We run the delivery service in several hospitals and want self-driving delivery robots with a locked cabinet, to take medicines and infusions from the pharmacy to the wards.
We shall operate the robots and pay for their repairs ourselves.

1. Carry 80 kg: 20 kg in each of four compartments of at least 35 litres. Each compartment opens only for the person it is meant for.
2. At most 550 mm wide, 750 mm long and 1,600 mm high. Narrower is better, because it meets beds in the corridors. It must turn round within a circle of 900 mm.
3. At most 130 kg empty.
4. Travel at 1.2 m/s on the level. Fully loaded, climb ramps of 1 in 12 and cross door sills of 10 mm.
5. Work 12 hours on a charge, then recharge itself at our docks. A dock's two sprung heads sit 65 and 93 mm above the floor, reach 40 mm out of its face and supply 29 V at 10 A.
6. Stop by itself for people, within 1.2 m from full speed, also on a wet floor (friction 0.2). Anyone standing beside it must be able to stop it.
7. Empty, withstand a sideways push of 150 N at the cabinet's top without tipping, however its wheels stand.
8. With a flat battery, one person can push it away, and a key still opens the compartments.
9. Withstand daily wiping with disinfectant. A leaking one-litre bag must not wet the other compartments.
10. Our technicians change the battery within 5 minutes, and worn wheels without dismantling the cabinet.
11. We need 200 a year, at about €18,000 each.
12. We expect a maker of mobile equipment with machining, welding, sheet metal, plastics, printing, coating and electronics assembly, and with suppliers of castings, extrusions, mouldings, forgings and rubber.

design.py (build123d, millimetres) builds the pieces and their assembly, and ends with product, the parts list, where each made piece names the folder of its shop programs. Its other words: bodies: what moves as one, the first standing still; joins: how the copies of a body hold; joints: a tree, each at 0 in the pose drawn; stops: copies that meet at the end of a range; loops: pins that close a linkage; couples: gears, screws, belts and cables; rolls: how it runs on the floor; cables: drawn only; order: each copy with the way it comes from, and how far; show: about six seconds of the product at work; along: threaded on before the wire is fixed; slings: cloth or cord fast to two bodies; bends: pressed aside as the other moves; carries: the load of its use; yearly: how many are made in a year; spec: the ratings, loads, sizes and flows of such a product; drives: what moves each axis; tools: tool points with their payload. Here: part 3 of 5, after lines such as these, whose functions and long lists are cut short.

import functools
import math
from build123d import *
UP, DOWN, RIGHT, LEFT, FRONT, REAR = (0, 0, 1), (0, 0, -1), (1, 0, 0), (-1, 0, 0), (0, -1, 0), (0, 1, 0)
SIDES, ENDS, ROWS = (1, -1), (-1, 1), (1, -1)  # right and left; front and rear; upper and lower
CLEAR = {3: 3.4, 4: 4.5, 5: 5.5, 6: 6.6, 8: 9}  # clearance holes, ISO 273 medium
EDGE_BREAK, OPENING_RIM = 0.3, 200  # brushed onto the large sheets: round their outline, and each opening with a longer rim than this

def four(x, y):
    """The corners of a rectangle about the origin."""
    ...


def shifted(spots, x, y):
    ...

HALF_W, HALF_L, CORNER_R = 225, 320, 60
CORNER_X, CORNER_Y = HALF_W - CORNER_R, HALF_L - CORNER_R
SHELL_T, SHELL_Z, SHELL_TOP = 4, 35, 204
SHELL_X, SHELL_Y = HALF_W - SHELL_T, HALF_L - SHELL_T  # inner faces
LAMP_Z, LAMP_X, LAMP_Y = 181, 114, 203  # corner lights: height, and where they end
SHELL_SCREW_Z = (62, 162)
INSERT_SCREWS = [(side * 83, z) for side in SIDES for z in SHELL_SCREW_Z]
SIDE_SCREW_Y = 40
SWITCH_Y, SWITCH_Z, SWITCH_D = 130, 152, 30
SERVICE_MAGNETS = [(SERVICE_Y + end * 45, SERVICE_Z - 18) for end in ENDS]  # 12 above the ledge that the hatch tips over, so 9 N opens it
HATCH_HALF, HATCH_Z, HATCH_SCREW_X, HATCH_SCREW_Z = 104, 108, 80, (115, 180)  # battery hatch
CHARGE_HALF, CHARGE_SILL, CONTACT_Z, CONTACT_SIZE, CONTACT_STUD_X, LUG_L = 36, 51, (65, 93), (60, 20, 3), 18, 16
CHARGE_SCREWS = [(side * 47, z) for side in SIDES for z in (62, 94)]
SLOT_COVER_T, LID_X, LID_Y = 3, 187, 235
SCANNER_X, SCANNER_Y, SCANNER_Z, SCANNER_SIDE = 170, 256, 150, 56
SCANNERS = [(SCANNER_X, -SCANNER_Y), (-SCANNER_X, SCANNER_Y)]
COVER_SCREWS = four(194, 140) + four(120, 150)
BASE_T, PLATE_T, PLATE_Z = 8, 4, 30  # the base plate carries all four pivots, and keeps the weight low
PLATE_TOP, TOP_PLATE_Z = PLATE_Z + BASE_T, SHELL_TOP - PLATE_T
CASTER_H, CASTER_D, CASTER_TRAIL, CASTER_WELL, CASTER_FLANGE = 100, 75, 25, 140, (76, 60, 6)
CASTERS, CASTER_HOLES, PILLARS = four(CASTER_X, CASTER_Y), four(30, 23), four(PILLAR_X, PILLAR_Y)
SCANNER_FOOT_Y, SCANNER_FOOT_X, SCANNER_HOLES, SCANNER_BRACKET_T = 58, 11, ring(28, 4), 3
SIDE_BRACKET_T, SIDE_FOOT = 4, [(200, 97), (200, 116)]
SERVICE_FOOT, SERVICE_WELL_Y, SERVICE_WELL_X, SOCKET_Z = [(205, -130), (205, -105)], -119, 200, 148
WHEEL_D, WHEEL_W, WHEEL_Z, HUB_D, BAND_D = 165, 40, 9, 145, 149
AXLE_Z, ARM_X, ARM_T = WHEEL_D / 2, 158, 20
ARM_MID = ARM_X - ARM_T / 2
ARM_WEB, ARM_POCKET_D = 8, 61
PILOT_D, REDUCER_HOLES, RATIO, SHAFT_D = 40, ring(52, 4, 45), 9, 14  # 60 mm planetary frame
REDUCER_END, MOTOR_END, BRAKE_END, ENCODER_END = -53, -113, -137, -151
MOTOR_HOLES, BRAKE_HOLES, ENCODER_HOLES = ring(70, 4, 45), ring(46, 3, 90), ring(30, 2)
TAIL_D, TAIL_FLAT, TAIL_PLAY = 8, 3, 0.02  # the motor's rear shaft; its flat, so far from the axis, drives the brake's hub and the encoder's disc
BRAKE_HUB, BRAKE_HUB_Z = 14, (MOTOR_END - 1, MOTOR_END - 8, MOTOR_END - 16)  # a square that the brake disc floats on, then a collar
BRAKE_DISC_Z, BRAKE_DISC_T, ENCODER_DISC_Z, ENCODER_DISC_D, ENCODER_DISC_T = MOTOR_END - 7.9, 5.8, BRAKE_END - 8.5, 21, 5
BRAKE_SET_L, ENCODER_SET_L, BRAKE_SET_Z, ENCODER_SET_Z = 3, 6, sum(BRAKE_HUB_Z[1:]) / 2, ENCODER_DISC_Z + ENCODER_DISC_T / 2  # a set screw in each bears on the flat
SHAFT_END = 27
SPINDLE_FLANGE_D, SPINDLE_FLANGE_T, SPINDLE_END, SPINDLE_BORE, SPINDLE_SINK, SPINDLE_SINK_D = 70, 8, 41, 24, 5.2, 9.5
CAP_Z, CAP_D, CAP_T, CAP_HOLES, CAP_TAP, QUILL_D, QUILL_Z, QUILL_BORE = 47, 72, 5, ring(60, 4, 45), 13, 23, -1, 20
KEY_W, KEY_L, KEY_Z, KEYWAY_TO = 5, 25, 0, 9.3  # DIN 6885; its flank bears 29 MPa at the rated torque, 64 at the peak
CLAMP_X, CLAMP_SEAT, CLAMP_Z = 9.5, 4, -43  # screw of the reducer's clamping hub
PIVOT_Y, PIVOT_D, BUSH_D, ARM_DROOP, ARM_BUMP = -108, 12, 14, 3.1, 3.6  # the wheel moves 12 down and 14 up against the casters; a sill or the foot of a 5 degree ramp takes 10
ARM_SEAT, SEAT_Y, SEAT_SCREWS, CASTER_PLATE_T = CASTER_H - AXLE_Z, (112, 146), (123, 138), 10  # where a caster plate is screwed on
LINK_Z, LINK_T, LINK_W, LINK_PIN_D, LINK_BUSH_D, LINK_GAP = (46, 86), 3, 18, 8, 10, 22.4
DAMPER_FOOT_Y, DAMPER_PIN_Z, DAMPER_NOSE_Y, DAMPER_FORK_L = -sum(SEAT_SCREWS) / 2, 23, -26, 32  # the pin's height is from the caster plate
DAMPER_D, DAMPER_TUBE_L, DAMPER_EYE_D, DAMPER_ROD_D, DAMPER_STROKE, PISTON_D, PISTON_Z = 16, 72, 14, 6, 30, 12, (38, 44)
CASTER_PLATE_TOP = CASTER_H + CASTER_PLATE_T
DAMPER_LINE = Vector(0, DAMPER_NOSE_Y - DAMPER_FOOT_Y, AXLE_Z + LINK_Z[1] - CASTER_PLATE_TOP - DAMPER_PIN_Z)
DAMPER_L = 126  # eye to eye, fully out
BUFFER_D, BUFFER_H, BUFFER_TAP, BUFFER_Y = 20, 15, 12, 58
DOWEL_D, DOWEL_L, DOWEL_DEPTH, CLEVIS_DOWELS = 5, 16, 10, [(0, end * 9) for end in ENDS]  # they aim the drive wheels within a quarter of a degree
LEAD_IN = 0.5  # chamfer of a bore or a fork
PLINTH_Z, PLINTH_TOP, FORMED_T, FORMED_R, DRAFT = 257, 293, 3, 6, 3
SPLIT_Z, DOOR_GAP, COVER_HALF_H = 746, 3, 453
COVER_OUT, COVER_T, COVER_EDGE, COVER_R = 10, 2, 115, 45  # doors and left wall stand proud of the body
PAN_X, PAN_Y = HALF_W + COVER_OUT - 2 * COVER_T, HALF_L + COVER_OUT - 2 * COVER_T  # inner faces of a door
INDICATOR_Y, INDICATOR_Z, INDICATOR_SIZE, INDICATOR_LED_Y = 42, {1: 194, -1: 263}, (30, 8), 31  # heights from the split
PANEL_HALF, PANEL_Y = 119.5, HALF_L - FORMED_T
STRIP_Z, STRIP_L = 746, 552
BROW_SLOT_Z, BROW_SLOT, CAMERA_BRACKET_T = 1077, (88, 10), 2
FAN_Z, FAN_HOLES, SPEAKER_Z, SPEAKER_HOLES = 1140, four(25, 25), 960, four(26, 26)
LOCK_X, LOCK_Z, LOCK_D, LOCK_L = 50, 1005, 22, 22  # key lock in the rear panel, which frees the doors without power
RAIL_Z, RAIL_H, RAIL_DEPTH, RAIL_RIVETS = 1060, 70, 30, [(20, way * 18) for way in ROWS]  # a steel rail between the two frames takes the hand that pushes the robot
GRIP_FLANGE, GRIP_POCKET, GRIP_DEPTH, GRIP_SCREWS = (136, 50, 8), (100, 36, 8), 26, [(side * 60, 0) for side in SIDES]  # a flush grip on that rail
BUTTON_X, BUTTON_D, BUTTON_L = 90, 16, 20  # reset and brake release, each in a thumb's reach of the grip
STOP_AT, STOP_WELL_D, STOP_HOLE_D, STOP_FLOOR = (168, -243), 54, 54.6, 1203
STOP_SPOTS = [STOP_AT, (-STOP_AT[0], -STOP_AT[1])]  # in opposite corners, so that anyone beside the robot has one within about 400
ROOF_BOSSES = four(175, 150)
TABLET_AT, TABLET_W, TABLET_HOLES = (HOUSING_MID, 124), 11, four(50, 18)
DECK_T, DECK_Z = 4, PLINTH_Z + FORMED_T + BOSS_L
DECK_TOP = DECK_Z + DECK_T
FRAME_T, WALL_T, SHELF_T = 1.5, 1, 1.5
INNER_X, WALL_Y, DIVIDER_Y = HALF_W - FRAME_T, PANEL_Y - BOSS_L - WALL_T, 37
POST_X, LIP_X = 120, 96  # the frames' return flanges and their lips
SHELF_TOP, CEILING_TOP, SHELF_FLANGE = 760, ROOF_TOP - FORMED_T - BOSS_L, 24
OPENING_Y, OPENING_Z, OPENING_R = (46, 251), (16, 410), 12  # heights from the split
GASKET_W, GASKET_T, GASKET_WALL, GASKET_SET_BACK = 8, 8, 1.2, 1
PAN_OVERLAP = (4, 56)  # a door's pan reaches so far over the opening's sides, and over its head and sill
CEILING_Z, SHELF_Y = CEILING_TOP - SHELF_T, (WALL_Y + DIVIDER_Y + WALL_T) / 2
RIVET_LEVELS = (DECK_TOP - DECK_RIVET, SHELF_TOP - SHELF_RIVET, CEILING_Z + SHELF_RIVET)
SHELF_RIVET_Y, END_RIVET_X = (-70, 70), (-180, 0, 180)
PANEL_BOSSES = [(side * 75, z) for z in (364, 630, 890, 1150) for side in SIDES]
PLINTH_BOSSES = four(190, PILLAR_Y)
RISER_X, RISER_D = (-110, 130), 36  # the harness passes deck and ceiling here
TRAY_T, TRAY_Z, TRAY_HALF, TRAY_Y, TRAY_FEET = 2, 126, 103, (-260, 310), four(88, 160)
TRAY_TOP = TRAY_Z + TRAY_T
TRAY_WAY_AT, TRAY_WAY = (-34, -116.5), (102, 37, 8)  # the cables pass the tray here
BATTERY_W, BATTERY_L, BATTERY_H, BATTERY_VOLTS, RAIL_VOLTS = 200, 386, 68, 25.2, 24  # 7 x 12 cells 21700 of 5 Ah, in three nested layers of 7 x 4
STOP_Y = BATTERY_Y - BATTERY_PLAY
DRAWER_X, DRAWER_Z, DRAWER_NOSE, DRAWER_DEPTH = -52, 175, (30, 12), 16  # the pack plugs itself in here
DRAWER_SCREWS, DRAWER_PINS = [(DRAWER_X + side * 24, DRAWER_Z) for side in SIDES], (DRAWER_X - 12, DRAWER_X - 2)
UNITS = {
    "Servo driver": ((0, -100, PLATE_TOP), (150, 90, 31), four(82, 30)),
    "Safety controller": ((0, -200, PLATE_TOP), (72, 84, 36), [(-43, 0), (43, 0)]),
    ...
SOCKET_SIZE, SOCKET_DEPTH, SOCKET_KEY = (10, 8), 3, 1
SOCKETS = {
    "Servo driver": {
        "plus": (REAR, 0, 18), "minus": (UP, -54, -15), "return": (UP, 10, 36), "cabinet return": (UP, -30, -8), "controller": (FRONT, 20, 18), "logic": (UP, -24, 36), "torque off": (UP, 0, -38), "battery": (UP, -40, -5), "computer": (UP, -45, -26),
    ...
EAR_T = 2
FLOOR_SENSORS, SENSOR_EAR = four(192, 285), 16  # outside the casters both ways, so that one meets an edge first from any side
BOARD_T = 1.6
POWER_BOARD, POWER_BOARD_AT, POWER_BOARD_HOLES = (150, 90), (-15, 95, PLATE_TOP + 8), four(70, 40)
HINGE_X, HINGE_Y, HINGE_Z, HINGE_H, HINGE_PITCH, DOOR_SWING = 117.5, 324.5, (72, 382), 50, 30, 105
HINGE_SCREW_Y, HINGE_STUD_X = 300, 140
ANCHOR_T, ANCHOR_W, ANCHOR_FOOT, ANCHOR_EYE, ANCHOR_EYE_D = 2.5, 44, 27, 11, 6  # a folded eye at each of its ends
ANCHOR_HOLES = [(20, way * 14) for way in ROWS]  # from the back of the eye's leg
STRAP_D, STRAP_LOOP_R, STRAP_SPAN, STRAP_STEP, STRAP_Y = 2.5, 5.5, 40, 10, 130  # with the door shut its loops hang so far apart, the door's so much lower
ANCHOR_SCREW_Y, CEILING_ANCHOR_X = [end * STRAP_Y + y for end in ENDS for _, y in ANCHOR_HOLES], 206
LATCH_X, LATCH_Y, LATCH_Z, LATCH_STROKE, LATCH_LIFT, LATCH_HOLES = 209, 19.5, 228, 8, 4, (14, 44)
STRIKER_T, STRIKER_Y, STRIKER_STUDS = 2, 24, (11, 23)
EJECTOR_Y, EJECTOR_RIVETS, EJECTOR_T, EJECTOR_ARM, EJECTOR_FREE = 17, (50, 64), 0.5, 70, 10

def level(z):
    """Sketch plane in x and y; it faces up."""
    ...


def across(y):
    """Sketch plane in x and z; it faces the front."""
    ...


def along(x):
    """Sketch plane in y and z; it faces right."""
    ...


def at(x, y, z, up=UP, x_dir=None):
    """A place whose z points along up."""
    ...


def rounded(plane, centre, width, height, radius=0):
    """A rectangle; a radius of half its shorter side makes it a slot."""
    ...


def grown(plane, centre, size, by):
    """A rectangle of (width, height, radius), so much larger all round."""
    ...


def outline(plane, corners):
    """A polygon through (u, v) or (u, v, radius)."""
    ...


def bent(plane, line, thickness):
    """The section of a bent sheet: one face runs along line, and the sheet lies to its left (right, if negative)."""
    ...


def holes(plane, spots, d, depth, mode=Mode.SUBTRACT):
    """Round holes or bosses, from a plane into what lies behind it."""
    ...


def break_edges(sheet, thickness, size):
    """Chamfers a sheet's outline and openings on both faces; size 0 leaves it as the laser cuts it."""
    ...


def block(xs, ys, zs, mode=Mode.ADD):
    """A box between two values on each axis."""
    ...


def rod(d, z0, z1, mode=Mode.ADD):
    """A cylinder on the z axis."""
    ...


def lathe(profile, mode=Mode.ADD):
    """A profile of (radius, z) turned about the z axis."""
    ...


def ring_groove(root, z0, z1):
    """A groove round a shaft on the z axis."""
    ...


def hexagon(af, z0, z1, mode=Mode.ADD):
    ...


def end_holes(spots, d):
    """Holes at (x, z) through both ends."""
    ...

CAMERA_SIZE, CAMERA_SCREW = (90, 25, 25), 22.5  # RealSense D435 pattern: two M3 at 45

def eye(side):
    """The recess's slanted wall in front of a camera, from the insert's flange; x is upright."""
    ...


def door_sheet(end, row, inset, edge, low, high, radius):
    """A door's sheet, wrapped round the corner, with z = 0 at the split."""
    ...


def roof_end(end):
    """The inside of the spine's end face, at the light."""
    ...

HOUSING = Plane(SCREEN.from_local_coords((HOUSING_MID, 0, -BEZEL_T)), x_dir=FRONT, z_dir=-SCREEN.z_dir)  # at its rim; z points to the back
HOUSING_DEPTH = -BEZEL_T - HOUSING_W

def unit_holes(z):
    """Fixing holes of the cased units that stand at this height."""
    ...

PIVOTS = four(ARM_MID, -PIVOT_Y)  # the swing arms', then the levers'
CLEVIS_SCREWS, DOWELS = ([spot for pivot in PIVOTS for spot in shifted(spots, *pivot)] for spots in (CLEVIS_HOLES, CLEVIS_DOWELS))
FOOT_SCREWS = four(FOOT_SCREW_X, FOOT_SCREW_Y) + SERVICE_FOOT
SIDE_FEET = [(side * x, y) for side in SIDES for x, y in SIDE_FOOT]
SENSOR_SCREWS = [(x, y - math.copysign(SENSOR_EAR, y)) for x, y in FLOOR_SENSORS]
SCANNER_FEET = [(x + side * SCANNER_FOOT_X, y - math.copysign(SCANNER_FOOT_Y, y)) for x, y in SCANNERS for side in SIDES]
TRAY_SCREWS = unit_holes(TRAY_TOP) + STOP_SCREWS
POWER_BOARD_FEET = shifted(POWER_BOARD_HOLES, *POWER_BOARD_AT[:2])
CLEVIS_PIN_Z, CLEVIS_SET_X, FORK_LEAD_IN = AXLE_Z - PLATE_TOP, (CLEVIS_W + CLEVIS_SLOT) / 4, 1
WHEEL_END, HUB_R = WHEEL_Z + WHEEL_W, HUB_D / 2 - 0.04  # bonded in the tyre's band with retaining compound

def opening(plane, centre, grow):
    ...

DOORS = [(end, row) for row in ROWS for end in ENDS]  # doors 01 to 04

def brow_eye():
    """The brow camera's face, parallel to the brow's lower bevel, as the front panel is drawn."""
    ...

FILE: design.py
def make_camera_bracket():
    """Bonded to the back of the front panel, under the brow."""
    camera, (_, wide, deep), t = brow_eye(), CAMERA_SIZE, CAMERA_BRACKET_T
    corner, tip = (camera.from_local_coords((0, v, -deep)) for v in (-wide / 2 - 3, wide / 2 - 2))
    root = corner - camera.z_dir * (corner.Z / camera.z_dir.Z)
    with BuildPart() as bracket:
        extrude(bent(along(0), [(root.Y - 27, 0), (root.Y, 0, 2 * t), (corner.Y, corner.Z, t), (tip.Y, tip.Z)], -t), amount=32, both=True)
        holes(camera.offset(-deep), [(side * CAMERA_SCREW, 0) for side in SIDES], CLEAR[3], t)
    return bracket.part


# ---- Door furniture


def loop_at(anchor):
    """The middle of the strap's loop in an anchor's eye."""
    return (anchor * Pos(ANCHOR_T / 2, 0, ANCHOR_EYE + (ANCHOR_EYE_D - STRAP_D) / 2 + STRAP_LOOP_R - 0.2)).position


def frame_anchor(end, row):
    """Under the ceiling, or behind the shelf's flange."""
    if row > 0:
        return at(CEILING_ANCHOR_X, end * STRAP_Y, CEILING_Z, DOWN, LEFT)
    return at(INNER_X - SHELF_T, end * STRAP_Y, RIVET_LEVELS[1] - ANCHOR_HOLES[0][0], LEFT, UP)


def door_anchor(end, row):
    return at(PAN_X, end * (STRAP_Y - STRAP_SPAN), loop_at(frame_anchor(end, row)).Z - STRAP_STEP + ANCHOR_T / 2, LEFT, DOWN)


def strap_place(end, row):
    """At the frame's loop, with x toward the door's."""
    fixed, moving = loop_at(frame_anchor(end, row)), loop_at(door_anchor(end, row))
    return at(*fixed, UP, (moving.X - fixed.X, moving.Y - fixed.Y, 0))


def make_strap_anchor():
    """z = 0 under its foot, x = 0 at the back of the eye's leg."""
    t, half, top = ANCHOR_T, ANCHOR_W / 2, ANCHOR_EYE + ANCHOR_EYE_D / 2 + 3.5
    with BuildPart() as anchor:
        extrude(bent(across(0), [(0, top), (0, 0, 2 * t), (ANCHOR_FOOT, 0)], t), amount=half, both=True)
        extrude(outline(along(0), [(-half, 0), (half, 0), (half, top, 6), (-half, top, 6)]), amount=ANCHOR_FOOT, mode=Mode.INTERSECT)
        fillet(anchor.edges().filter_by(Axis.Z).group_by(Axis.X)[-1], 4)
        holes(along(t), [(0, ANCHOR_EYE)], ANCHOR_EYE_D, t)
        holes(level(t), ANCHOR_HOLES, CLEAR[4], t)
    return anchor.part


def make_check_strap():
    """As it hangs behind the shut door, from the middle of the frame's loop; it is taut at the door's full swing."""
    anchors, r = (frame_anchor(1, -1), door_anchor(1, -1)), STRAP_LOOP_R
    span = (strap_place(1, -1).inverse() * Pos(loop_at(anchors[1]))).position.X
    fixed, moving = ((anchor * Pos(ANCHOR_T / 2, 0, ANCHOR_EYE)).position - Vector(HINGE_X, HINGE_Y) for anchor in anchors)
    taut = round((moving.rotate(Axis.Z, DOOR_SWING) - fixed).length - ANCHOR_EYE_D + STRAP_D)
    low = r - (taut + STRAP_STEP - math.pi * span / 2) / 2
    with BuildPart() as strap:
        with BuildLine(across(0)) as line:
            Line((0, -r - 6), (0, low))
            ThreePointArc((0, low), (span / 2, low - span / 2), (span, low))
            Line((span, low), (span, -STRAP_STEP - r - 6))
        with BuildSketch(level(-r - 6)):
            Circle(STRAP_D / 2)
        sweep(path=line.wire())
        with Locations((0, 0, 0), (span, 0, -STRAP_STEP)):
            with Locations((0, 0, -r - 5.5)):
                Cylinder(STRAP_D, 12)
            Torus(r, STRAP_D / 2, rotation=(0, 90, 0))
    return strap.part


def make_door_pan(end, edge_break):
    """Inner frame of an upper door; turned over about x, it serves the lower door at the other end."""
    face = along(PAN_X + COVER_T)
    with BuildPart() as pan:
        door_sheet(end, 1, COVER_T, HINGE_X + 4.5, 5, COVER_HALF_H - 7, COVER_R - 7)
        window = [high - low - 2 * lap for (low, high), lap in zip((OPENING_Y, OPENING_Z), PAN_OVERLAP)]
        extrude(rounded(face, (end * sum(OPENING_Y) / 2, sum(OPENING_Z) / 2), *window, OPENING_R), amount=-COVER_T, mode=Mode.SUBTRACT)
        studs = [(door_anchor(end, row) * Pos(spot)).position for row in ROWS for spot in ANCHOR_HOLES]  # the skin's adhesive fills the pair that a door doesn't use
        holes(face, [(spot.Y, abs(spot.Z - SPLIT_Z)) for spot in studs], 4, COVER_T)
        holes(face, [(end * INDICATOR_LED_Y, z) for z in INDICATOR_Z.values()], 5, COVER_T)
        holes(face, [(end * STRIKER_Y, LATCH_Z + end * z) for z in STRIKER_STUDS], 3, COVER_T)
        end_holes([(HINGE_STUD_X, z + way * HINGE_PITCH / 2) for z in HINGE_Z for way in ROWS], 3)
        break_edges(pan, COVER_T, edge_break)
    return pan.part


def make_door_pan_a(edge_break=EDGE_BREAK):
    return make_door_pan(-1, edge_break)


def make_door_pan_b(edge_break=EDGE_BREAK):
    return make_door_pan(1, edge_break)


def make_striker():
    """As on a front door; its tongue slants along the door's arc."""
    t, tip, neck = STRIKER_T, LATCH_X - 9, PAN_X - 2 * STRIKER_T - 1
    plan = [(tip, -LATCH_Y - 8, 2), (neck, -STRIKER_Y - 9), (PAN_X + 1, -STRIKER_Y - 9), (PAN_X + 1, 9 - STRIKER_Y), (neck, 9 - STRIKER_Y), (LATCH_X + 5, 8.5 - LATCH_Y), (tip, 8.5 - LATCH_Y, 2)]
    with BuildPart() as striker:
        extrude(bent(across(0), [(tip, t / 2), (PAN_X, t / 2, 2 * t), (PAN_X, -STRIKER_STUDS[1] - 6)], -t), amount=2 * STRIKER_Y)
        extrude(outline(level(t), plan), amount=-40, mode=Mode.INTERSECT)
        extrude(rounded(level(t), (LATCH_X + 0.7, -LATCH_Y), 10, 12, 0.5), amount=-2 * t, mode=Mode.SUBTRACT)
        side = along(PAN_X)
        holes(side, [(-STRIKER_Y, -z) for z in STRIKER_STUDS], CLEAR[3], t)
    return striker.part


def make_ejector():
    """Leaf spring that the shut door holds down; x = 0 on the door frame."""
    t, root, gap = EJECTOR_T, EJECTOR_RIVETS[1] + 8, PAN_X - HALF_W
    with BuildPart() as leaf:
        extrude(bent(across(0), [(t, EJECTOR_RIVETS[0] - 8), (t, root, 4), (gap, root + EJECTOR_ARM, 4.5), (gap - 2, root + EJECTOR_ARM + 8)], t), amount=7, both=True)
        holes(along(t), [(0, z) for z in EJECTOR_RIVETS], 3.1, t)
    return leaf.part


def make_door_gasket():
    half = GASKET_W / 2
    with BuildPart() as gasket:
        with BuildSketch(across(0)):
            with Locations(((OPENING_Y[1] - OPENING_Y[0]) / 2 + GASKET_SET_BACK + half, GASKET_T - half)):
                for inset, mode in ((0, Mode.ADD), (GASKET_WALL, Mode.SUBTRACT)):
                    Circle(half - inset, mode=mode)
                    Rectangle(GASKET_W - 2 * inset, GASKET_T - half - inset, align=(Align.CENTER, Align.MAX), mode=mode)
        sweep(path=opening(level(0), (0, 0), GASKET_SET_BACK + half).wire())
    return gasket.part


# ---- Bought units, by their outsides unless they face outward


def square_flange(z0, z1):
    """The 60 mm frame that motor and reducer share."""
    extrude(rounded(level(z0), (0, 0), 60, 60, 4), amount=z1 - z0)


def make_reducer_housing():
    with BuildPart() as housing:
        rod(PILOT_D - 0.04, -ARM_WEB, 3 - ARM_WEB)
        rod(60, -ARM_WEB, REDUCER_END)
        square_flange(REDUCER_END, REDUCER_END + 12)
        lathe([(0, 0), (SHAFT_D / 2 + 0.03, 0), (SHAFT_D / 2 + 0.03, -20), (20, -20), (20, -30), (11, -30), (11, CLAMP_Z + 5.1), (16, CLAMP_Z + 5.1), (16, -48), (6, -48), (6, REDUCER_END + 3.5), (25, REDUCER_END + 3.5), (25, REDUCER_END), (0, REDUCER_END)], Mode.SUBTRACT)
        holes(level(-ARM_WEB), REDUCER_HOLES, 5, 11)
        holes(level(REDUCER_END), MOTOR_HOLES, 4, -12)
        holes(across(0), [(CLAMP_X, CLAMP_Z)], 8, 40)
    return housing.part


def key_outline():
    return rounded(along(KEYWAY_TO - 0.3 - KEY_W), (0, KEY_Z + KEY_L / 2), KEY_W, KEY_L, KEY_W / 2)


def make_reducer_output():
    with BuildPart() as output:
        rod(39.9, -20.05, -29)
        lathe([(0, -21), (SHAFT_D / 2 - 0.015, -21), (SHAFT_D / 2 - 0.015, SHAFT_END - 0.5), (SHAFT_D / 2 - 0.5, SHAFT_END), (0, SHAFT_END)])
        extrude(key_outline(), amount=KEY_W, mode=Mode.SUBTRACT)
    return output.part


def make_reducer_input():
    """Sun shaft with its clamping hub."""
    with BuildPart() as sun:
        rod(21.9, -29.1, CLAMP_Z)
        rod(30, CLAMP_Z + 5, -47.95)
        rod(11, -32, -48, Mode.SUBTRACT)
        block((0, 20), (-0.5, 0.5), (CLAMP_Z + 7, -48), Mode.SUBTRACT)
        holes(across(0), [(CLAMP_X, CLAMP_Z)], 4, -20)
        holes(across(0), [(CLAMP_X, CLAMP_Z)], CLEAR[4], 20)
        holes(across(CLAMP_SEAT), [(CLAMP_X, CLAMP_Z)], 7.4, 20)
    return sun.part


def make_motor_stator():
    with BuildPart() as stator:
        rod(49.96, REDUCER_END, REDUCER_END + 3)
        square_flange(REDUCER_END - 8, REDUCER_END)
        rod(58, REDUCER_END, MOTOR_END)
        lathe([(0, 0), (5.53, 0), (5.53, -61), (18.3, -61), (18.3, MOTOR_END + 6), (4.03, MOTOR_END + 6), (4.03, MOTOR_END), (0, MOTOR_END)], Mode.SUBTRACT)
        holes(level(REDUCER_END), MOTOR_HOLES, CLEAR[4], 8)
        holes(level(MOTOR_END), BRAKE_HOLES, 4, -8)
    return stator.part


def make_motor_rotor():
    tip = ENCODER_END + 4
    with BuildPart() as rotor:
        lathe([(0, -33), (5.5, -33), (5.5, -61.05), (18, -61.05), (18, MOTOR_END + 6.05), (TAIL_D / 2, MOTOR_END + 6.05), (TAIL_D / 2, tip + LEAD_IN), (TAIL_D / 2 - LEAD_IN, tip), (0, tip)])
        block((-TAIL_D, TAIL_D), (TAIL_FLAT, TAIL_D), (BRAKE_HUB_Z[0], tip), Mode.SUBTRACT)
    return rotor.part


def tail_seat(z0, z1, screw_z):
    """A bore with a flat for the motor's rear shaft, and the thread of a set screw."""
    with BuildSketch(level(z0)) as bore:
        Circle((TAIL_D + TAIL_PLAY) / 2)
        with Locations((0, TAIL_FLAT + TAIL_PLAY / 2)):
            Rectangle(TAIL_D, TAIL_D, align=(Align.CENTER, Align.MIN), mode=Mode.SUBTRACT)
    extrude(bore.sketch, amount=z1 - z0, mode=Mode.SUBTRACT)
    holes(across(0), [(0, screw_z)], 3, ENCODER_DISC_D)


def make_brake():
    with BuildPart() as brake:
        rod(56, MOTOR_END, BRAKE_END)
        rod(BRAKE_HUB + 1, MOTOR_END, BRAKE_END, Mode.SUBTRACT)
        rod(21, MOTOR_END, BRAKE_HUB_Z[1] - 1, Mode.SUBTRACT)
        rod(38, MOTOR_END - 2, MOTOR_END - 8, Mode.SUBTRACT)
        holes(level(MOTOR_END), BRAKE_HOLES, CLEAR[4], 24)
        holes(level(BRAKE_END), BRAKE_HOLES, 7.6, -5)
        holes(level(BRAKE_END), ENCODER_HOLES, 3, -8)
    return brake.part


def make_brake_hub():
    face, step, end = BRAKE_HUB_Z
    with BuildPart() as hub:
        extrude(rounded(level(face), (0, 0), BRAKE_HUB, BRAKE_HUB, 1), amount=step - face)
        chamfer(hub.faces().sort_by(Axis.Z)[0].edges(), LEAD_IN)
        rod(BRAKE_HUB - 2 * LEAD_IN, step, end)
        tail_seat(face, end, BRAKE_SET_Z)
    return hub.part


def make_brake_disc():
    with BuildPart() as disc:
        rod(37, BRAKE_DISC_Z, BRAKE_DISC_Z + BRAKE_DISC_T)
        extrude(grown(level(BRAKE_DISC_Z), (0, 0), (BRAKE_HUB, BRAKE_HUB, 1), 0.05), amount=BRAKE_DISC_T, mode=Mode.SUBTRACT)
    return disc.part


def make_encoder():
    with BuildPart() as encoder:
        rod(40, BRAKE_END, ENCODER_END)
        rod(9, BRAKE_END, ENCODER_END + 3, Mode.SUBTRACT)
        rod(22, BRAKE_END - 3, BRAKE_END - 9, Mode.SUBTRACT)
        holes(level(BRAKE_END), ENCODER_HOLES, CLEAR[3], 14)
        holes(level(ENCODER_END), ENCODER_HOLES, 6, -4)
        holes(across(0), [(0, ENCODER_SET_Z)], 5, 20)  # for the set screw's key
    return encoder.part


def make_encoder_disc():
    with BuildPart() as disc:
        rod(ENCODER_DISC_D, ENCODER_DISC_Z, ENCODER_DISC_Z + ENCODER_DISC_T)
        tail_seat(ENCODER_DISC_Z, ENCODER_DISC_Z + ENCODER_DISC_T, ENCODER_SET_Z)
    return disc.part


def make_tyre():
    with BuildPart() as tyre:
        lathe([(BAND_D / 2, WHEEL_Z), (AXLE_Z, WHEEL_Z, 4), (AXLE_Z, WHEEL_END, 4), (BAND_D / 2, WHEEL_END)])
    return tyre.part


def make_key():
    with BuildPart() as key:
        extrude(key_outline(), amount=KEY_W)
    return key.part


def make_clip(outside, groove, thickness, mouth):
    with BuildPart() as clip:
        rod(outside, 0, thickness)
        rod(groove, 0, thickness, Mode.SUBTRACT)
        block((-mouth / 2, mouth / 2), (0, outside), (0, thickness), Mode.SUBTRACT)
    return clip.part


def make_bush(bore, outside):
    """z = 0 under its flange; r7 outside, for a reamed H7 hole."""
    flange = outside / 2 + bore / 4
    with BuildPart() as bush:
        lathe([(bore / 2 + 0.01, 1), (flange - 0.5, 1), (flange, 0.5), (flange, 0), (outside / 2 + 0.02, 0), (outside / 2 + 0.02, -9), (bore / 2 + 0.01, -9)])
    return bush.part


def make_buffer():
    with BuildPart() as buffer:
        rod(BUFFER_D, 0, BUFFER_H)
        rod(6, 0, -10)
    return buffer.part


def damper_eye(z):
    half = LINK_GAP / 2 - 0.2
    holes(along(half), [(0, z)], DAMPER_EYE_D, 2 * half, Mode.ADD)
    holes(along(half), [(0, z)], LINK_PIN_D + 0.02, 2 * half)


def make_damper_tube():
    """z = 0 at its eye."""
    out = DAMPER_L - DAMPER_LINE.length
    with BuildPart() as tube:
        lathe([(0, 0), (5, 0), (5, 8), (DAMPER_D / 2, 11), (DAMPER_D / 2, DAMPER_TUBE_L, 1), (0, DAMPER_TUBE_L)])
        damper_eye(0)
        rod(PISTON_D + 0.06, PISTON_Z[0] + out - DAMPER_STROKE, PISTON_Z[1] + out, Mode.SUBTRACT)
        rod(DAMPER_ROD_D + 0.06, PISTON_Z[1], DAMPER_TUBE_L, Mode.SUBTRACT)
    return tube.part


def make_damper_rod():
    """As it stands in its tube on a flat floor."""
    with BuildPart() as piston:
        rod(PISTON_D, *PISTON_Z)
        rod(DAMPER_ROD_D, PISTON_Z[1], DAMPER_LINE.length)
        damper_eye(DAMPER_LINE.length)
    return piston.part


def make_caster_mount():
    """z = 0 on the floor, on the swivel's axis."""
    with BuildPart() as mount:
        extrude(rounded(level(CASTER_H), (0, 0), *CASTER_FLANGE[:2], 7), amount=-CASTER_FLANGE[2])
        lathe([(0, CASTER_H - 6), (6, CASTER_H - 6), (6, 80), (10, 80), (10, 76), (0, 76)])
        holes(level(CASTER_H), CASTER_HOLES, CLEAR[6], CASTER_FLANGE[2])
    return mount.part


def make_caster_fork():
    with BuildPart() as fork:
        rod(48, 82, CASTER_H - 6.05)
        extrude(outline(along(0), [(20, 83), (-22, 83), (-CASTER_TRAIL - 13, 28, 8), (13 - CASTER_TRAIL, 24, 8), (20, 68, 10)]), amount=7.9, both=True)
        rod(26, 75.5, 82)
        lathe([(0, CASTER_H), (6.04, CASTER_H), (6.04, 80.05), (10.2, 80.05), (10.2, 75.8), (0, 75.8)], Mode.SUBTRACT)
        holes(along(10), [(-CASTER_TRAIL, CASTER_D / 2)], 10.08, 20)
    return fork.part


def make_caster_wheel():
    """Twin wheels on their axle."""
    r = CASTER_D / 2
    half = [(5, 8), (r, 8, 3), (r, 23, 3), (r - 9, 23), (r - 11, 20), (9, 20), (8, 23), (0, 23)]
    with BuildPart() as wheel:
        lathe([*half, *[(u, -z, *c) for u, z, *c in half[::-1]]])
    return wheel.part

def make_battery():
    """Two skids under it, a grip, and two lugs for the hatch screws; y = 0 at its front."""
    half = BATTERY_W / 2
    with BuildPart() as pack:
        extrude(rounded(along(0), (BATTERY_L / 2, BATTERY_H / 2 + 1.5), BATTERY_L, BATTERY_H - 3, 3), amount=half, both=True)
        for side in SIDES:
            block((side * 60, side * 76), (6, BATTERY_L - 10), (0, 3))
            block((side * (HATCH_SCREW_X - 10), side * (HATCH_SCREW_X + 10)), (BATTERY_L - 6, BATTERY_L), (HATCH_Z + 1 - TRAY_TOP, 8))
        extrude(rounded(across(BATTERY_L), (0, 28), 90, 24, 8), amount=24, mode=Mode.SUBTRACT)
        extrude(rounded(across(BATTERY_L - 5), (0, 40), 90, 32, 8), amount=19, mode=Mode.SUBTRACT)
        holes(across(BATTERY_L), [(side * HATCH_SCREW_X, HATCH_SCREW_Z[0] - TRAY_TOP) for side in SIDES], CLEAR[4], -6)
        holes(across(BATTERY_L), [(side * HATCH_SCREW_X, HATCH_SCREW_Z[1] - TRAY_TOP) for side in SIDES], 4, -14)
        extrude(rounded(across(0), (DRAWER_X, DRAWER_Z - TRAY_TOP), DRAWER_NOSE[0] + 1, DRAWER_NOSE[1] + 1, 2), amount=-9, mode=Mode.SUBTRACT)
        holes(across(0), [(x, DRAWER_Z - TRAY_TOP) for x in DRAWER_PINS], 4, 19)
    return pack.part


def make_battery_plug():
    """y = 0 on the battery stop."""
    with BuildPart() as plug:
        extrude(rounded(across(0), (0, 0), 36, 18, 2), amount=DRAWER_DEPTH)
        extrude(rounded(across(0), (0, 0), 58, 12, 3), amount=4)
        extrude(rounded(across(0), (0, 0), *DRAWER_NOSE, 2), amount=-10)
        chamfer(plug.faces().sort_by(Axis.Y)[-1].edges(), 1.5)
        holes(across(-4), shifted(DRAWER_SCREWS, -DRAWER_X, -DRAWER_Z), CLEAR[4], 4)
        holes(across(-DRAWER_DEPTH), [(x - DRAWER_X, 0) for x in DRAWER_PINS], 4, DRAWER_DEPTH + 10)
    return plug.part


def make_plug_pin():
    with BuildPart() as pin:
        lathe([(0, 0), (2, 0), (2, DRAWER_DEPTH + 20, 1.5), (0, DRAWER_DEPTH + 20)])
    return pin.part


def make_ring_lug():
    with BuildPart() as lug:
        rod(8, 0, 0.8)
        block((0, 9), (-2, 2), (0, 0.8))
        holes(along(LUG_L), [(0, 2)], 4.6, 8, Mode.ADD)
        rod(4.3, 0, 0.8, Mode.SUBTRACT)
    return lug.part


def make_grommet(sheet, ways):
    """For a riser's hole in a sheet that lies on z = 0; it grips a cable in each of its ways."""
    with BuildPart() as grommet:
        rod(RISER_D + 4, -2, sheet + 2)
        ring_groove(RISER_D, 0, sheet)
        for spot, d in ways:
            holes(level(sheet + 2), [spot], d, sheet + 4)
    return grommet.part


def make_edge_trim():
    """Round the tray's cable way."""
    way = lambda z, by: grown(level(z), (0, 0), TRAY_WAY, by)
    with BuildPart() as trim:
        extrude(way(-1, 2) - way(-1, -1), amount=TRAY_T + 2)
        extrude(way(0, 3) - way(0, 0), amount=TRAY_T, mode=Mode.SUBTRACT)
    return trim.part


def socket_face(unit, name):
    """The mouth of one of a unit's sockets, from the middle of its foot."""
    (width, length, height), (way, u, v) = UNITS[unit][1], SOCKETS[unit][name]
    if way == UP:
        return Plane((u, v, height), x_dir=RIGHT, z_dir=UP)
    return Plane((way[0] * width / 2, u, v), x_dir=REAR, z_dir=way) if way[0] else Plane((u, way[1] * length / 2, v), x_dir=RIGHT, z_dir=way)


def make_unit(name, fins=0):
    """A cased unit on a plate with fixing ears."""
    _, (width, length, height), ears = UNITS[name]
    with BuildPart() as unit:
        extrude(rounded(level(0), (0, 0), width, length, 3), amount=height)
        extrude(rounded(level(0), (0, 0), *(2 * max(ear[k] for ear in ears) + 10 for k in (0, 1)), 3), amount=EAR_T)
        holes(level(EAR_T), ears, CLEAR[4], EAR_T)
        for socket in SOCKETS.get(name, ()):
            face = socket_face(name, socket)
            extrude(rounded(face, (0, 0), *SOCKET_SIZE) - rounded(face, (0, SOCKET_SIZE[1] / 2), 2, 2 * SOCKET_KEY), amount=-SOCKET_DEPTH, mode=Mode.SUBTRACT)
        if fins:
            with BuildSketch(level(height)):
                with GridLocations(width / (fins + 1), 1, fins, 1):
                    Rectangle(width / (fins + 1) - 3, length)
            extrude(amount=-8, mode=Mode.SUBTRACT)
    return unit.part


def make_floor_sensor():
    with BuildPart() as sensor:
        extrude(rounded(level(0), (0, 0), 20, 18, 2), amount=14)
        extrude(rounded(level(0), (SENSOR_EAR / 2, 0), SENSOR_EAR + 10, 12, 2), amount=EAR_T)
        rod(11.6, 0, 1 - BASE_T)
        holes(level(EAR_T), [(SENSOR_EAR, 0)], CLEAR[4], EAR_T)
    return sensor.part


def make_scanner():
    with BuildPart() as scanner:
        extrude(rounded(Plane((0, 0, 0), x_dir=(1, 1, 0), z_dir=UP), (0, 0), SCANNER_SIDE, SCANNER_SIDE, 6), amount=52)
        lathe([(0, 52), (25, 52), (25, 68), (23, 70), (23, 94, 4), (0, 94)])
        holes(level(0), SCANNER_HOLES, 3, -7)
    return scanner.part


def make_depth_camera():
    """z = 0 is its face."""
    long, wide, deep = CAMERA_SIZE
    with BuildPart() as camera:
        extrude(rounded(level(0), (0, 0), long, wide, wide / 2), amount=-deep)
        holes(level(0), [(u, 0) for u in (-32, -17, 4, 32)], 7, 0.6)
        holes(level(-deep), [(side * CAMERA_SCREW, 0) for side in SIDES], 3, -6)
    return camera.part


def make_panel_part(thread, length, head, height, recess=None, stem=None):
    """A switch or socket for a round hole; z = 0 on the panel."""
    with BuildPart() as part:
        rod(thread, 0, -length)
        rod(head, 0, height)
        if recess:
            rod(recess[0], height, height - recess[1], Mode.SUBTRACT)
        if stem:
            seat = height - (recess[1] if recess else 0)
            rod(stem - 5.9, seat, seat - 4, Mode.SUBTRACT)
            rod(stem - 1.9, seat - 4, seat - 6, Mode.SUBTRACT)
    return part.part


def make_grip():
    """z = 0 under its flange."""
    with BuildPart() as grip:
        extrude(rounded(level(0), (0, 0), *GRIP_FLANGE), amount=FORMED_T)
        extrude(rounded(level(0), (0, 0), *GRIP_POCKET), amount=-GRIP_DEPTH)
        extrude(grown(level(FORMED_T), (0, 0), GRIP_POCKET, -2), amount=-GRIP_DEPTH, mode=Mode.SUBTRACT)
        fillet(grip.faces().sort_by(Axis.Z)[-1].inner_wires()[0].edges(), 2)
        holes(level(FORMED_T), GRIP_SCREWS, CLEAR[4], FORMED_T)
    return grip.part


def make_panel_nut(thread):
    with BuildPart() as nut:
        hexagon(thread + 5, 0, 4)
        rod(thread, 0, 4, Mode.SUBTRACT)
    return nut.part


def make_knob(d, stem, height):
    """A mushroom head, held in its switch by a collar; z = 0 at the foot of its stem."""
    with BuildPart() as knob:
        lathe([(0, -6), (stem / 2 - 1, -6), (stem / 2 - 1, -4), (stem / 2 - 3, -4), (stem / 2 - 3, 0), (stem / 2, 0), (stem / 2, height - 7), (d / 2, height - 7), (d / 2, height - 1.5, 3), (0, height)])
    return knob.part


def make_hinge_post():
    """The fixed leaf about the pin's axis, y inward; two nibs stop the shut door."""
    half, plate, face = HINGE_H / 2, POST_X - HINGE_X, HINGE_Y - HALF_L
    with BuildPart() as leaf:
        block((0, plate), (4, HINGE_Y - HINGE_SCREW_Y + 8), (-half, half))
        for span in ((way * 10.05, way * half) for way in ROWS):
            rod(6, *span)
            block((0, plate), (0, 5), span)
            block((0, 8), (3, face - 0.2), span)
        rod(3, -half, half, Mode.SUBTRACT)
        holes(along(5), [(HINGE_Y - HINGE_SCREW_Y, way * HINGE_PITCH / 2) for way in ROWS], CLEAR[4], 5)
    return leaf.part


def make_hinge_leaf():
    """The door's studs slide into its two open slots."""
    half, face, studs = HINGE_H / 2, HINGE_Y - PAN_Y, HINGE_STUD_X - HINGE_X
    with BuildPart() as leaf:
        block((3.5, studs + 8), (face, face + 2), (-half, half))
        block((3.5, studs - 5), (face, 3), (-half, half))
        block((0, 3.5), (face, 3), (-10, 10))
        rod(6, -10, 10)
        rod(3.1, -half, half, Mode.SUBTRACT)
        for way in ROWS:
            extrude(rounded(across(face), (studs + 8, way * HINGE_PITCH / 2), 16 + CLEAR[3], CLEAR[3], CLEAR[3] / 2), amount=-2, mode=Mode.SUBTRACT)
    return leaf.part


def make_hinge_pin():
    """Riveted over at both ends."""
    head = [(1.5, HINGE_H / 2), (2.5, HINGE_H / 2), (2.5, HINGE_H / 2 + 1.5, 1), (0, HINGE_H / 2 + 1.5)]
    with BuildPart() as pin:
        lathe([*head, *[(r, -z, *c) for r, z, *c in head[::-1]]])
    return pin.part


def make_latch():
    """z = 0 at its lower face, on the bolt's axis."""
    half = DIVIDER_Y - LATCH_Y
    with BuildPart() as latch:
        extrude(rounded(level(0), (0, 0), 26, 2 * half, 2), amount=54)
        block((-4.05, 4.05), (-4.05, 4.05), (0, 14), Mode.SUBTRACT)
        block((-6, 6), (-6, 6), (14, 17 + LATCH_STROKE), Mode.SUBTRACT)
        rod(6.1, 20, 48, Mode.SUBTRACT)
        for end in ENDS:
            holes(across(end * half), [(0, z) for z in LATCH_HOLES], 4, -end * 9)
    return latch.part


def make_latch_bolt():
    with BuildPart() as bolt:
        extrude(outline(across(0), [(-4, 14), (-4, -LATCH_STROKE), (-3, -LATCH_STROKE), (4, -1), (4, 14)]), amount=4, both=True)
        block((-5.8, 5.8), (-5.8, 5.8), (14, 17))
        rod(6, 17, 38)
    return bolt.part


def make_slab(width, height, thickness):
    """A flat module; z = 0 is its face."""
    with BuildPart() as slab:
        block((-width / 2, width / 2), (-height / 2, height / 2), (0, -thickness))
    return slab.part


def make_puck(d, height):
    with BuildPart() as puck:
        rod(d, 0, height)
    return puck.part


def make_screen_computer():
    with BuildPart() as module:
        extrude(rounded(level(0), (0, 0), 110, 46, 3), amount=BOARD_T)
        block((-42, 42), (-20, 20), (BOARD_T, 14))
        holes(level(BOARD_T), TABLET_HOLES, 3.2, BOARD_T)
    return module.part


def make_fan():
    with BuildPart() as fan:
        extrude(rounded(level(0), (0, 0), 60, 60, 4), amount=15)
        rod(57, 0, 15, Mode.SUBTRACT)
        rod(26, 1, 15)
        with Locations((0, 0, 8)):
            with PolarLocations(20.5, 7):
                Box(18, 12, 1.2, rotation=(40, 0, 0))
        holes(level(15), FAN_HOLES, 4.3, 15)
    return fan.part


def make_speaker():
    with BuildPart() as speaker:
        extrude(rounded(level(0), (0, 0), 64, 64, 6), amount=6)
        lathe([(0, 6), (28, 6), (18, 16), (18, 26), (0, 26)])
        lathe([(0, 0), (27, 0), (9, 9), (0, 7)], Mode.SUBTRACT)
        holes(level(6), SPEAKER_HOLES, 4.3, 6)
    return speaker.part


def make_standoff(d, af, length, thread):
    """Hexagon spacer, male below and female above."""
    with BuildPart() as spacer:
        hexagon(af, 0, length)
        rod(d, 0, -thread)
        rod(d, length, length - 2 * d, Mode.SUBTRACT)
    return spacer.part


def make_led():
    """z = 0 behind the panel."""
    with BuildPart() as led:
        lathe([(0, -8), (3, -8), (3, 0), (2.5, 0), (2.5, 4.5, 2), (0, 4.5)])
        extrude(rounded(level(0), (0, 0), 30, 10, 2), amount=-1.6)
    return led.part


CAP_HEAD, BUTTON_HEAD, NUT = {3: 5.5, 4: 7, 5: 8.5, 6: 10, 8: 13}, {3: 5.7, 4: 7.6, 5: 9.5, 6: 10.5, 8: 14}, {3: (5.5, 2.4), 4: (7, 3.2)}


@functools.cache
def make_standard(name):
    """A catalogue fastener, by its name."""
    kind, size = name.split()
    d, length = (*(float(v) for v in size.lstrip("M").split("x")), 0)[:2]
    with BuildPart() as part:
        if kind == "ISO4762":
            rod(d, 0, -length)
            rod(CAP_HEAD[d], 0, d)
            hexagon(0.8 * d, 0.45 * d, d, Mode.SUBTRACT)
        elif kind == "ISO7380":
            r, h = BUTTON_HEAD[d] / 2, 0.55 * d
            lathe([(0, -length), (d / 2, -length), (d / 2, 0), (r, 0), (r, 0.15 * h), (0.85 * r, 0.5 * h), (0.45 * r, h), (0, h)])
            hexagon(0.62 * d, 0.3 * h, h, Mode.SUBTRACT)
        elif kind == "TAPPING":
            lathe([(0, -length), (d / 2, 2.3 - length), (d / 2, 0), (2.75, 0), (2.75, 1.4), (1.8, 2.4), (0, 2.4)])
        elif kind == "ISO4026":
            rod(d, 0, -length)
            hexagon(d / 2, -d / 2, 0, Mode.SUBTRACT)
        elif kind in ("ISO4032", "ISO4035"):
            hexagon(NUT[d][0], 0, NUT[d][1] if kind == "ISO4032" else d / 2)
            rod(d, 0, d, Mode.SUBTRACT)
        elif kind == "ISO10511":
            hexagon(NUT[d][0], 0, NUT[d][1])
            rod(NUT[d][0] - 0.3, 0, d + 1)
            rod(d, 0, d + 1, Mode.SUBTRACT)
        elif kind == "RIVET":
            head = [(d / 2, 0), (0.875 * d, 0), (0.65 * d, 0.38 * d), (0, 0.6 * d)]
            lathe([*head, *[(r, -length - z) for r, z in head[::-1]]])
        elif kind == "INSERT":
            rod(d + 1, 0, -length)
            rod(d, 0, -length, Mode.SUBTRACT)
        elif kind == "CLINCH":
            lathe([(2, -0.9), (2.7, -0.9), (2.7, 0), (3.95, 0), (3.95, 2), (2, 2)])
        elif kind == "STANDOFF":
            rod(4.2, 0, length)
            rod(d, 0, length, Mode.SUBTRACT)
        else:  # STUD, MAGNET, ISO2338
            rod(d, 0, length)
            if kind == "ISO2338":
                chamfer(part.edges().filter_by(GeomType.CIRCLE), LEAD_IN)
    return part.part


# ---- Places

AXLES = [at(side * ARM_X, 0, AXLE_Z, (side, 0, 0), REAR) for side in SIDES]
HALF_TURN, OVER = Rot(0, 0, 180), Rot(180, 0, 0)
LEVERS = [at(side * ARM_MID + ARM_T / 2, 0, AXLE_Z, RIGHT, REAR) for side in SIDES]
CASTER_PLATES = [at(0, 0, CASTER_H + CASTER_PLATE_T / 2, (0, 0, side * end), (side, 0, 0)) for side, end in four(1, 1)]
LINK_EYES = [(side * ARM_MID, 0, AXLE_Z + z) for z in LINK_Z for side in SIDES]  # on the swing arms, then on the levers
PIVOT_EYES = [(x, y, AXLE_Z) for x, y in PIVOTS]
DAMPER_FEET = [(side * ARM_MID, DAMPER_FOOT_Y, CASTER_PLATE_TOP + DAMPER_PIN_Z) for side in SIDES]
DAMPER_NOSES = [(side * ARM_MID, DAMPER_NOSE_Y, AXLE_Z + LINK_Z[1]) for side in SIDES]
DAMPERS, LINK_PINS = [at(*foot, DAMPER_LINE, RIGHT) for foot in DAMPER_FEET], LINK_EYES + DAMPER_NOSES + DAMPER_FEET
SEAT_HOLES = [(side * ARM_MID, end * y) for side, end in four(1, 1) for y in SEAT_SCREWS]
LAMPS = [at(side * CORNER_X, end * CORNER_Y, LAMP_Z, (0, 0, -side * end), (side, 0, 0)) for side, end in four(1, 1)]
SCANNER_PLACES = [Pos(x, y) * Rot(0, 0, 180 * (y > 0)) for x, y in SCANNERS]
FRONT_PANEL, REAR_PANEL = at(0, -PANEL_Y, 0, FRONT, RIGHT), at(0, HALF_L, 0, FRONT, RIGHT)
CAMERAS = [*(Pos(0, -SHELL_Y) * Location(eye(side).offset(-2)) for side in SIDES), FRONT_PANEL * Location(brow_eye())]
STRIP, ROOF_LIGHTS = at(0, -PANEL_Y, STRIP_Z, FRONT, UP), [Location(roof_end(end)) for end in ENDS]
SPLIT = Pos(0, 0, SPLIT_Z)
TURNED = {-1: Location(), 1: OVER}  # door furniture at the rear is that of the front, turned over
HINGES = [Pos(HINGE_X, end * HINGE_Y, SPLIT_Z + row * z) * TURNED[end] for end, row in DOORS for z in HINGE_Z]
LATCHES = [Pos(LATCH_X, end * LATCH_Y, SPLIT_Z + row * LATCH_Z + LATCH_LIFT) for end, row in DOORS]
STRIKERS = [Pos(0, 0, SPLIT_Z + row * LATCH_Z) * TURNED[end] for end, row in DOORS]
FRAME_ANCHORS, DOOR_ANCHORS, STRAPS = ([place(*door) for door in DOORS] for place in (frame_anchor, door_anchor, strap_place))
HINGE_STUDS = [hinge * Pos(HINGE_STUD_X - HINGE_X, HINGE_Y - PAN_Y, way * HINGE_PITCH / 2) for hinge in HINGES for way in ROWS]
STRIKER_PLACES = [striker * Pos(PAN_X, -STRIKER_Y, -z) for striker in STRIKERS for z in STRIKER_STUDS]
CONTACT_STUDS, TERMINALS = ([(side * CONTACT_STUD_X, z) for z in CONTACT_Z] for side in SIDES)
LUGS = [at(x, SHELL_Y - 8, z, FRONT, LEFT) for x, z in TERMINALS]
FAN, SPEAKER, KEY_LOCK = REAR_PANEL * Pos(0, FAN_Z, FORMED_T), REAR_PANEL * Pos(0, SPEAKER_Z, FORMED_T), at(LOCK_X, HALF_L, LOCK_Z, REAR)
SWITCH, STOPS = at(HALF_W, SWITCH_Y, SWITCH_Z, RIGHT), [Pos(*spot, STOP_FLOOR) for spot in STOP_SPOTS]
SOCKET, RAIL = at(SERVICE_WELL_X, SERVICE_WELL_Y, SOCKET_Z, RIGHT), at(0, PANEL_Y, RAIL_Z, REAR, LEFT)
RESET, RELEASE = (at(side * BUTTON_X, HALF_L, RAIL_Z, REAR) for side in SIDES)
HOUSING_BACK = Location(HOUSING.offset(HOUSING_DEPTH))
BOSSES = [
    *(at(x, end * (WALL_Y + WALL_T), z, (0, -end, 0)) for end in ENDS for x, z in PANEL_BOSSES),
    *(at(x, y, DECK_Z) for x, y in PLINTH_BOSSES),
    *(at(x, y, CEILING_TOP, DOWN) for x, y in ROOF_BOSSES),
]


def flat(spots, z, up=UP):
    """Places on a level face."""
    return [at(x, y, z, up) for x, y in spots]


def on_axles(spots, z, up=UP):
    return [axle * place for axle in AXLES for place in flat(spots, z, up)]


def on_eyes(eyes, out, way=1):
    """Places on the axes of pins, so far outward of each eye's middle; z points outward, or with way -1 inward."""
    return [at(x + math.copysign(1, x) * out, y, z, (way * math.copysign(1, x), 0, 0), (0, -way * math.copysign(1, x), 0)) for x, y, z in eyes]


def in_eyes(eyes):
    """The two bushes of each eye: the outer, then the inner."""
    return [place for eye in eyes for way in ROWS for place in on_eyes([eye], way * ARM_T / 2, way)]


def on_sides(spots, x):
    return [at(side * x, y, z, (side, 0, 0)) for side in SIDES for y, z in spots]


def on_ends(spots, y, out=1):
    return [at(x, end * y, z, (0, out * end, 0)) for end in ENDS for x, z in spots]


def rivet(grip):
    return f"RIVET 4x{grip:g}"


# Each kind of fastener: its catalogue name, and its places, with z pointing the way it comes from.
# Screws and plain nuts in metal go in with thread lock. The rivets are sealed blind rivets, in holes reamed together; they are drawn solid
FASTENERS = {
    "Spindle screw": ("ISO4762 M5x20", on_axles(REDUCER_HOLES, SPINDLE_FLANGE_T - SPINDLE_SINK)),
    "Motor screw": ("ISO4762 M4x16", on_axles(MOTOR_HOLES, REDUCER_END - 8, DOWN)),
    "Clamp screw": ("ISO4762 M4x10", [axle * at(CLAMP_X, CLAMP_SEAT, CLAMP_Z, REAR) for axle in AXLES]),
    "Brake set screw": (f"ISO4026 M3x{BRAKE_SET_L}", [axle * at(0, TAIL_FLAT + BRAKE_SET_L, BRAKE_SET_Z, REAR) for axle in AXLES]),
    "Encoder set screw": (f"ISO4026 M3x{ENCODER_SET_L}", [axle * at(0, TAIL_FLAT + ENCODER_SET_L, ENCODER_SET_Z, REAR) for axle in AXLES]),
    "Brake screw": ("ISO4762 M4x25", on_axles(BRAKE_HOLES, BRAKE_END + 5, DOWN)),
    "Encoder screw": ("ISO4762 M3x16", on_axles(ENCODER_HOLES, ENCODER_END + 4, DOWN)),
    "Hub screw": ("ISO7380 M5x16", on_axles(CAP_HOLES, CAP_Z + CAP_T)),
    "Pivot set screw": ("ISO4026 M5x8", flat([(x + math.copysign(CLEVIS_SET_X, x), y) for x, y in PIVOTS], AXLE_Z + PIVOT_D / 2 + 8)),
    "Clevis dowel": (f"ISO2338 {DOWEL_D}x{DOWEL_L}", flat(DOWELS, PLATE_Z)),
    "Clevis screw": ("ISO7380 M6x20", flat(CLEVIS_SCREWS, PLATE_Z, DOWN)),
    "Caster plate screw": ("ISO4762 M8x35", [at(x, y, CASTER_PLATE_TOP + LINK_T * (y < 0)) for x, y in SEAT_HOLES]),
    "Pillar screw": ("ISO7380 M8x20", flat(PILLARS, PLATE_Z, DOWN)),
    "Spacer screw": ("ISO7380 M4x16", flat(TRAY_FEET, PLATE_Z, DOWN)),
    "Deck screw": ("ISO7380 M8x16", flat(PILLARS, DECK_TOP)),
    "Caster screw": ("ISO7380 M6x16", flat([spot for caster in CASTERS for spot in shifted(CASTER_HOLES, *caster)], CASTER_H - CASTER_FLANGE[2], DOWN)),
    "Unit screw": ("ISO7380 M4x8", flat(unit_holes(PLATE_TOP) + SENSOR_SCREWS, PLATE_TOP + EAR_T)),
    "Tray clinch nut": ("CLINCH M4", flat(TRAY_SCREWS, TRAY_Z, DOWN)),
    "Tray unit screw": ("ISO7380 M4x6", flat(TRAY_SCREWS, TRAY_TOP + EAR_T)),
    "Battery plug stud": ("STUD M4x12", [at(x, STOP_Y, z, FRONT) for x, z in DRAWER_SCREWS]),
    "Battery plug nut": ("ISO10511 M4", [at(x, STOP_Y - TRAY_T - 4, z, FRONT) for x, z in DRAWER_SCREWS]),
    "Tray screw": ("ISO7380 M4x8", flat(TRAY_FEET, TRAY_TOP)),
    "Power board screw": ("ISO7380 M3x6", flat(POWER_BOARD_FEET, POWER_BOARD_AT[2] + BOARD_T)),
    "Scanner screw": ("ISO7380 M3x8", [place * spot for place in SCANNER_PLACES for spot in flat(SCANNER_HOLES, SCANNER_Z - SCANNER_BRACKET_T, DOWN)]),
    "Scanner foot screw": ("ISO7380 M4x6", flat(SCANNER_FEET, TOP_PLATE_Z - SCANNER_BRACKET_T, DOWN)),
    "Side foot screw": ("ISO7380 M4x10", flat(SIDE_FEET, PLATE_TOP + SIDE_BRACKET_T)),
    "Side screw": ("ISO7380 M4x10", on_sides([(SIDE_SCREW_Y, z) for z in SHELL_SCREW_Z], HALF_W)),
    "Shell screw": ("ISO7380 M3x8", [at(x, -HALF_L, z, FRONT) for x, z in INSERT_SCREWS] + [at(x, HALF_L, z, REAR) for x, z in CHARGE_SCREWS]),
    "Shell insert": ("INSERT M3x4", [at(x, -SHELL_Y, z, FRONT) for x, z in INSERT_SCREWS] + [at(x, SHELL_Y, z, REAR) for x, z in CHARGE_SCREWS]),
    "Foot screw": ("ISO7380 M4x16", flat(FOOT_SCREWS, PLATE_Z, DOWN)),
    "Foot insert": ("INSERT M4x8", flat(FOOT_SCREWS, PLATE_TOP, DOWN)),
    "Camera screw": ("ISO7380 M3x6", [camera * at(side * CAMERA_SCREW, 0, -CAMERA_SIZE[2] - t, DOWN) for camera, t in zip(CAMERAS, (3, 3, CAMERA_BRACKET_T)) for side in SIDES]),
    "Contact stud": ("STUD M4x18", [at(x, HALF_L + 1, z, FRONT) for x, z in CONTACT_STUDS]),
    "Contact nut": ("ISO10511 M4", [at(x, SHELL_Y - 6, z, FRONT) for x, z in CONTACT_STUDS]),
    "Terminal stud": ("STUD M4x20", [at(x, HALF_L + 1, z, FRONT) for x, z in TERMINALS]),
    "Terminal nut": ("ISO4035 M4", [at(x, SHELL_Y - 6, z, FRONT) for x, z in TERMINALS]),
    "Lug nut": ("ISO10511 M4", [lug * Pos(0, 0, 0.8) for lug in LUGS]),
    "Box magnet": ("MAGNET 8x3", [at(SHELL_X - 6.2, y, z, RIGHT) for y, z in SERVICE_MAGNETS]),
    "Hatch magnet": ("MAGNET 8x3", [at(SHELL_X, y, z, LEFT) for y, z in SERVICE_MAGNETS]),
    "Hatch clinch nut": ("CLINCH M4", [at(side * HATCH_SCREW_X, TRAY_Y[1] - TRAY_T, HATCH_SCREW_Z[0], FRONT) for side in SIDES]),
    "Hatch screw": ("ISO7380 M4x16", [at(side * HATCH_SCREW_X, HALF_L, z, REAR) for side in SIDES for z in HATCH_SCREW_Z]),
    "Slot cover screw": ("ISO7380 M3x6", flat(COVER_SCREWS, SHELL_TOP + SLOT_COVER_T)),
    "Deck end rivet": (rivet(WALL_T + DECK_T), on_ends([(x, RIVET_LEVELS[0]) for x in END_RIVET_X], WALL_Y + WALL_T)),
    "Wall rivet": (rivet(WALL_T + SHELF_T), on_ends([(x, z) for z in RIVET_LEVELS[1:] for x in END_RIVET_X], WALL_Y + WALL_T)),
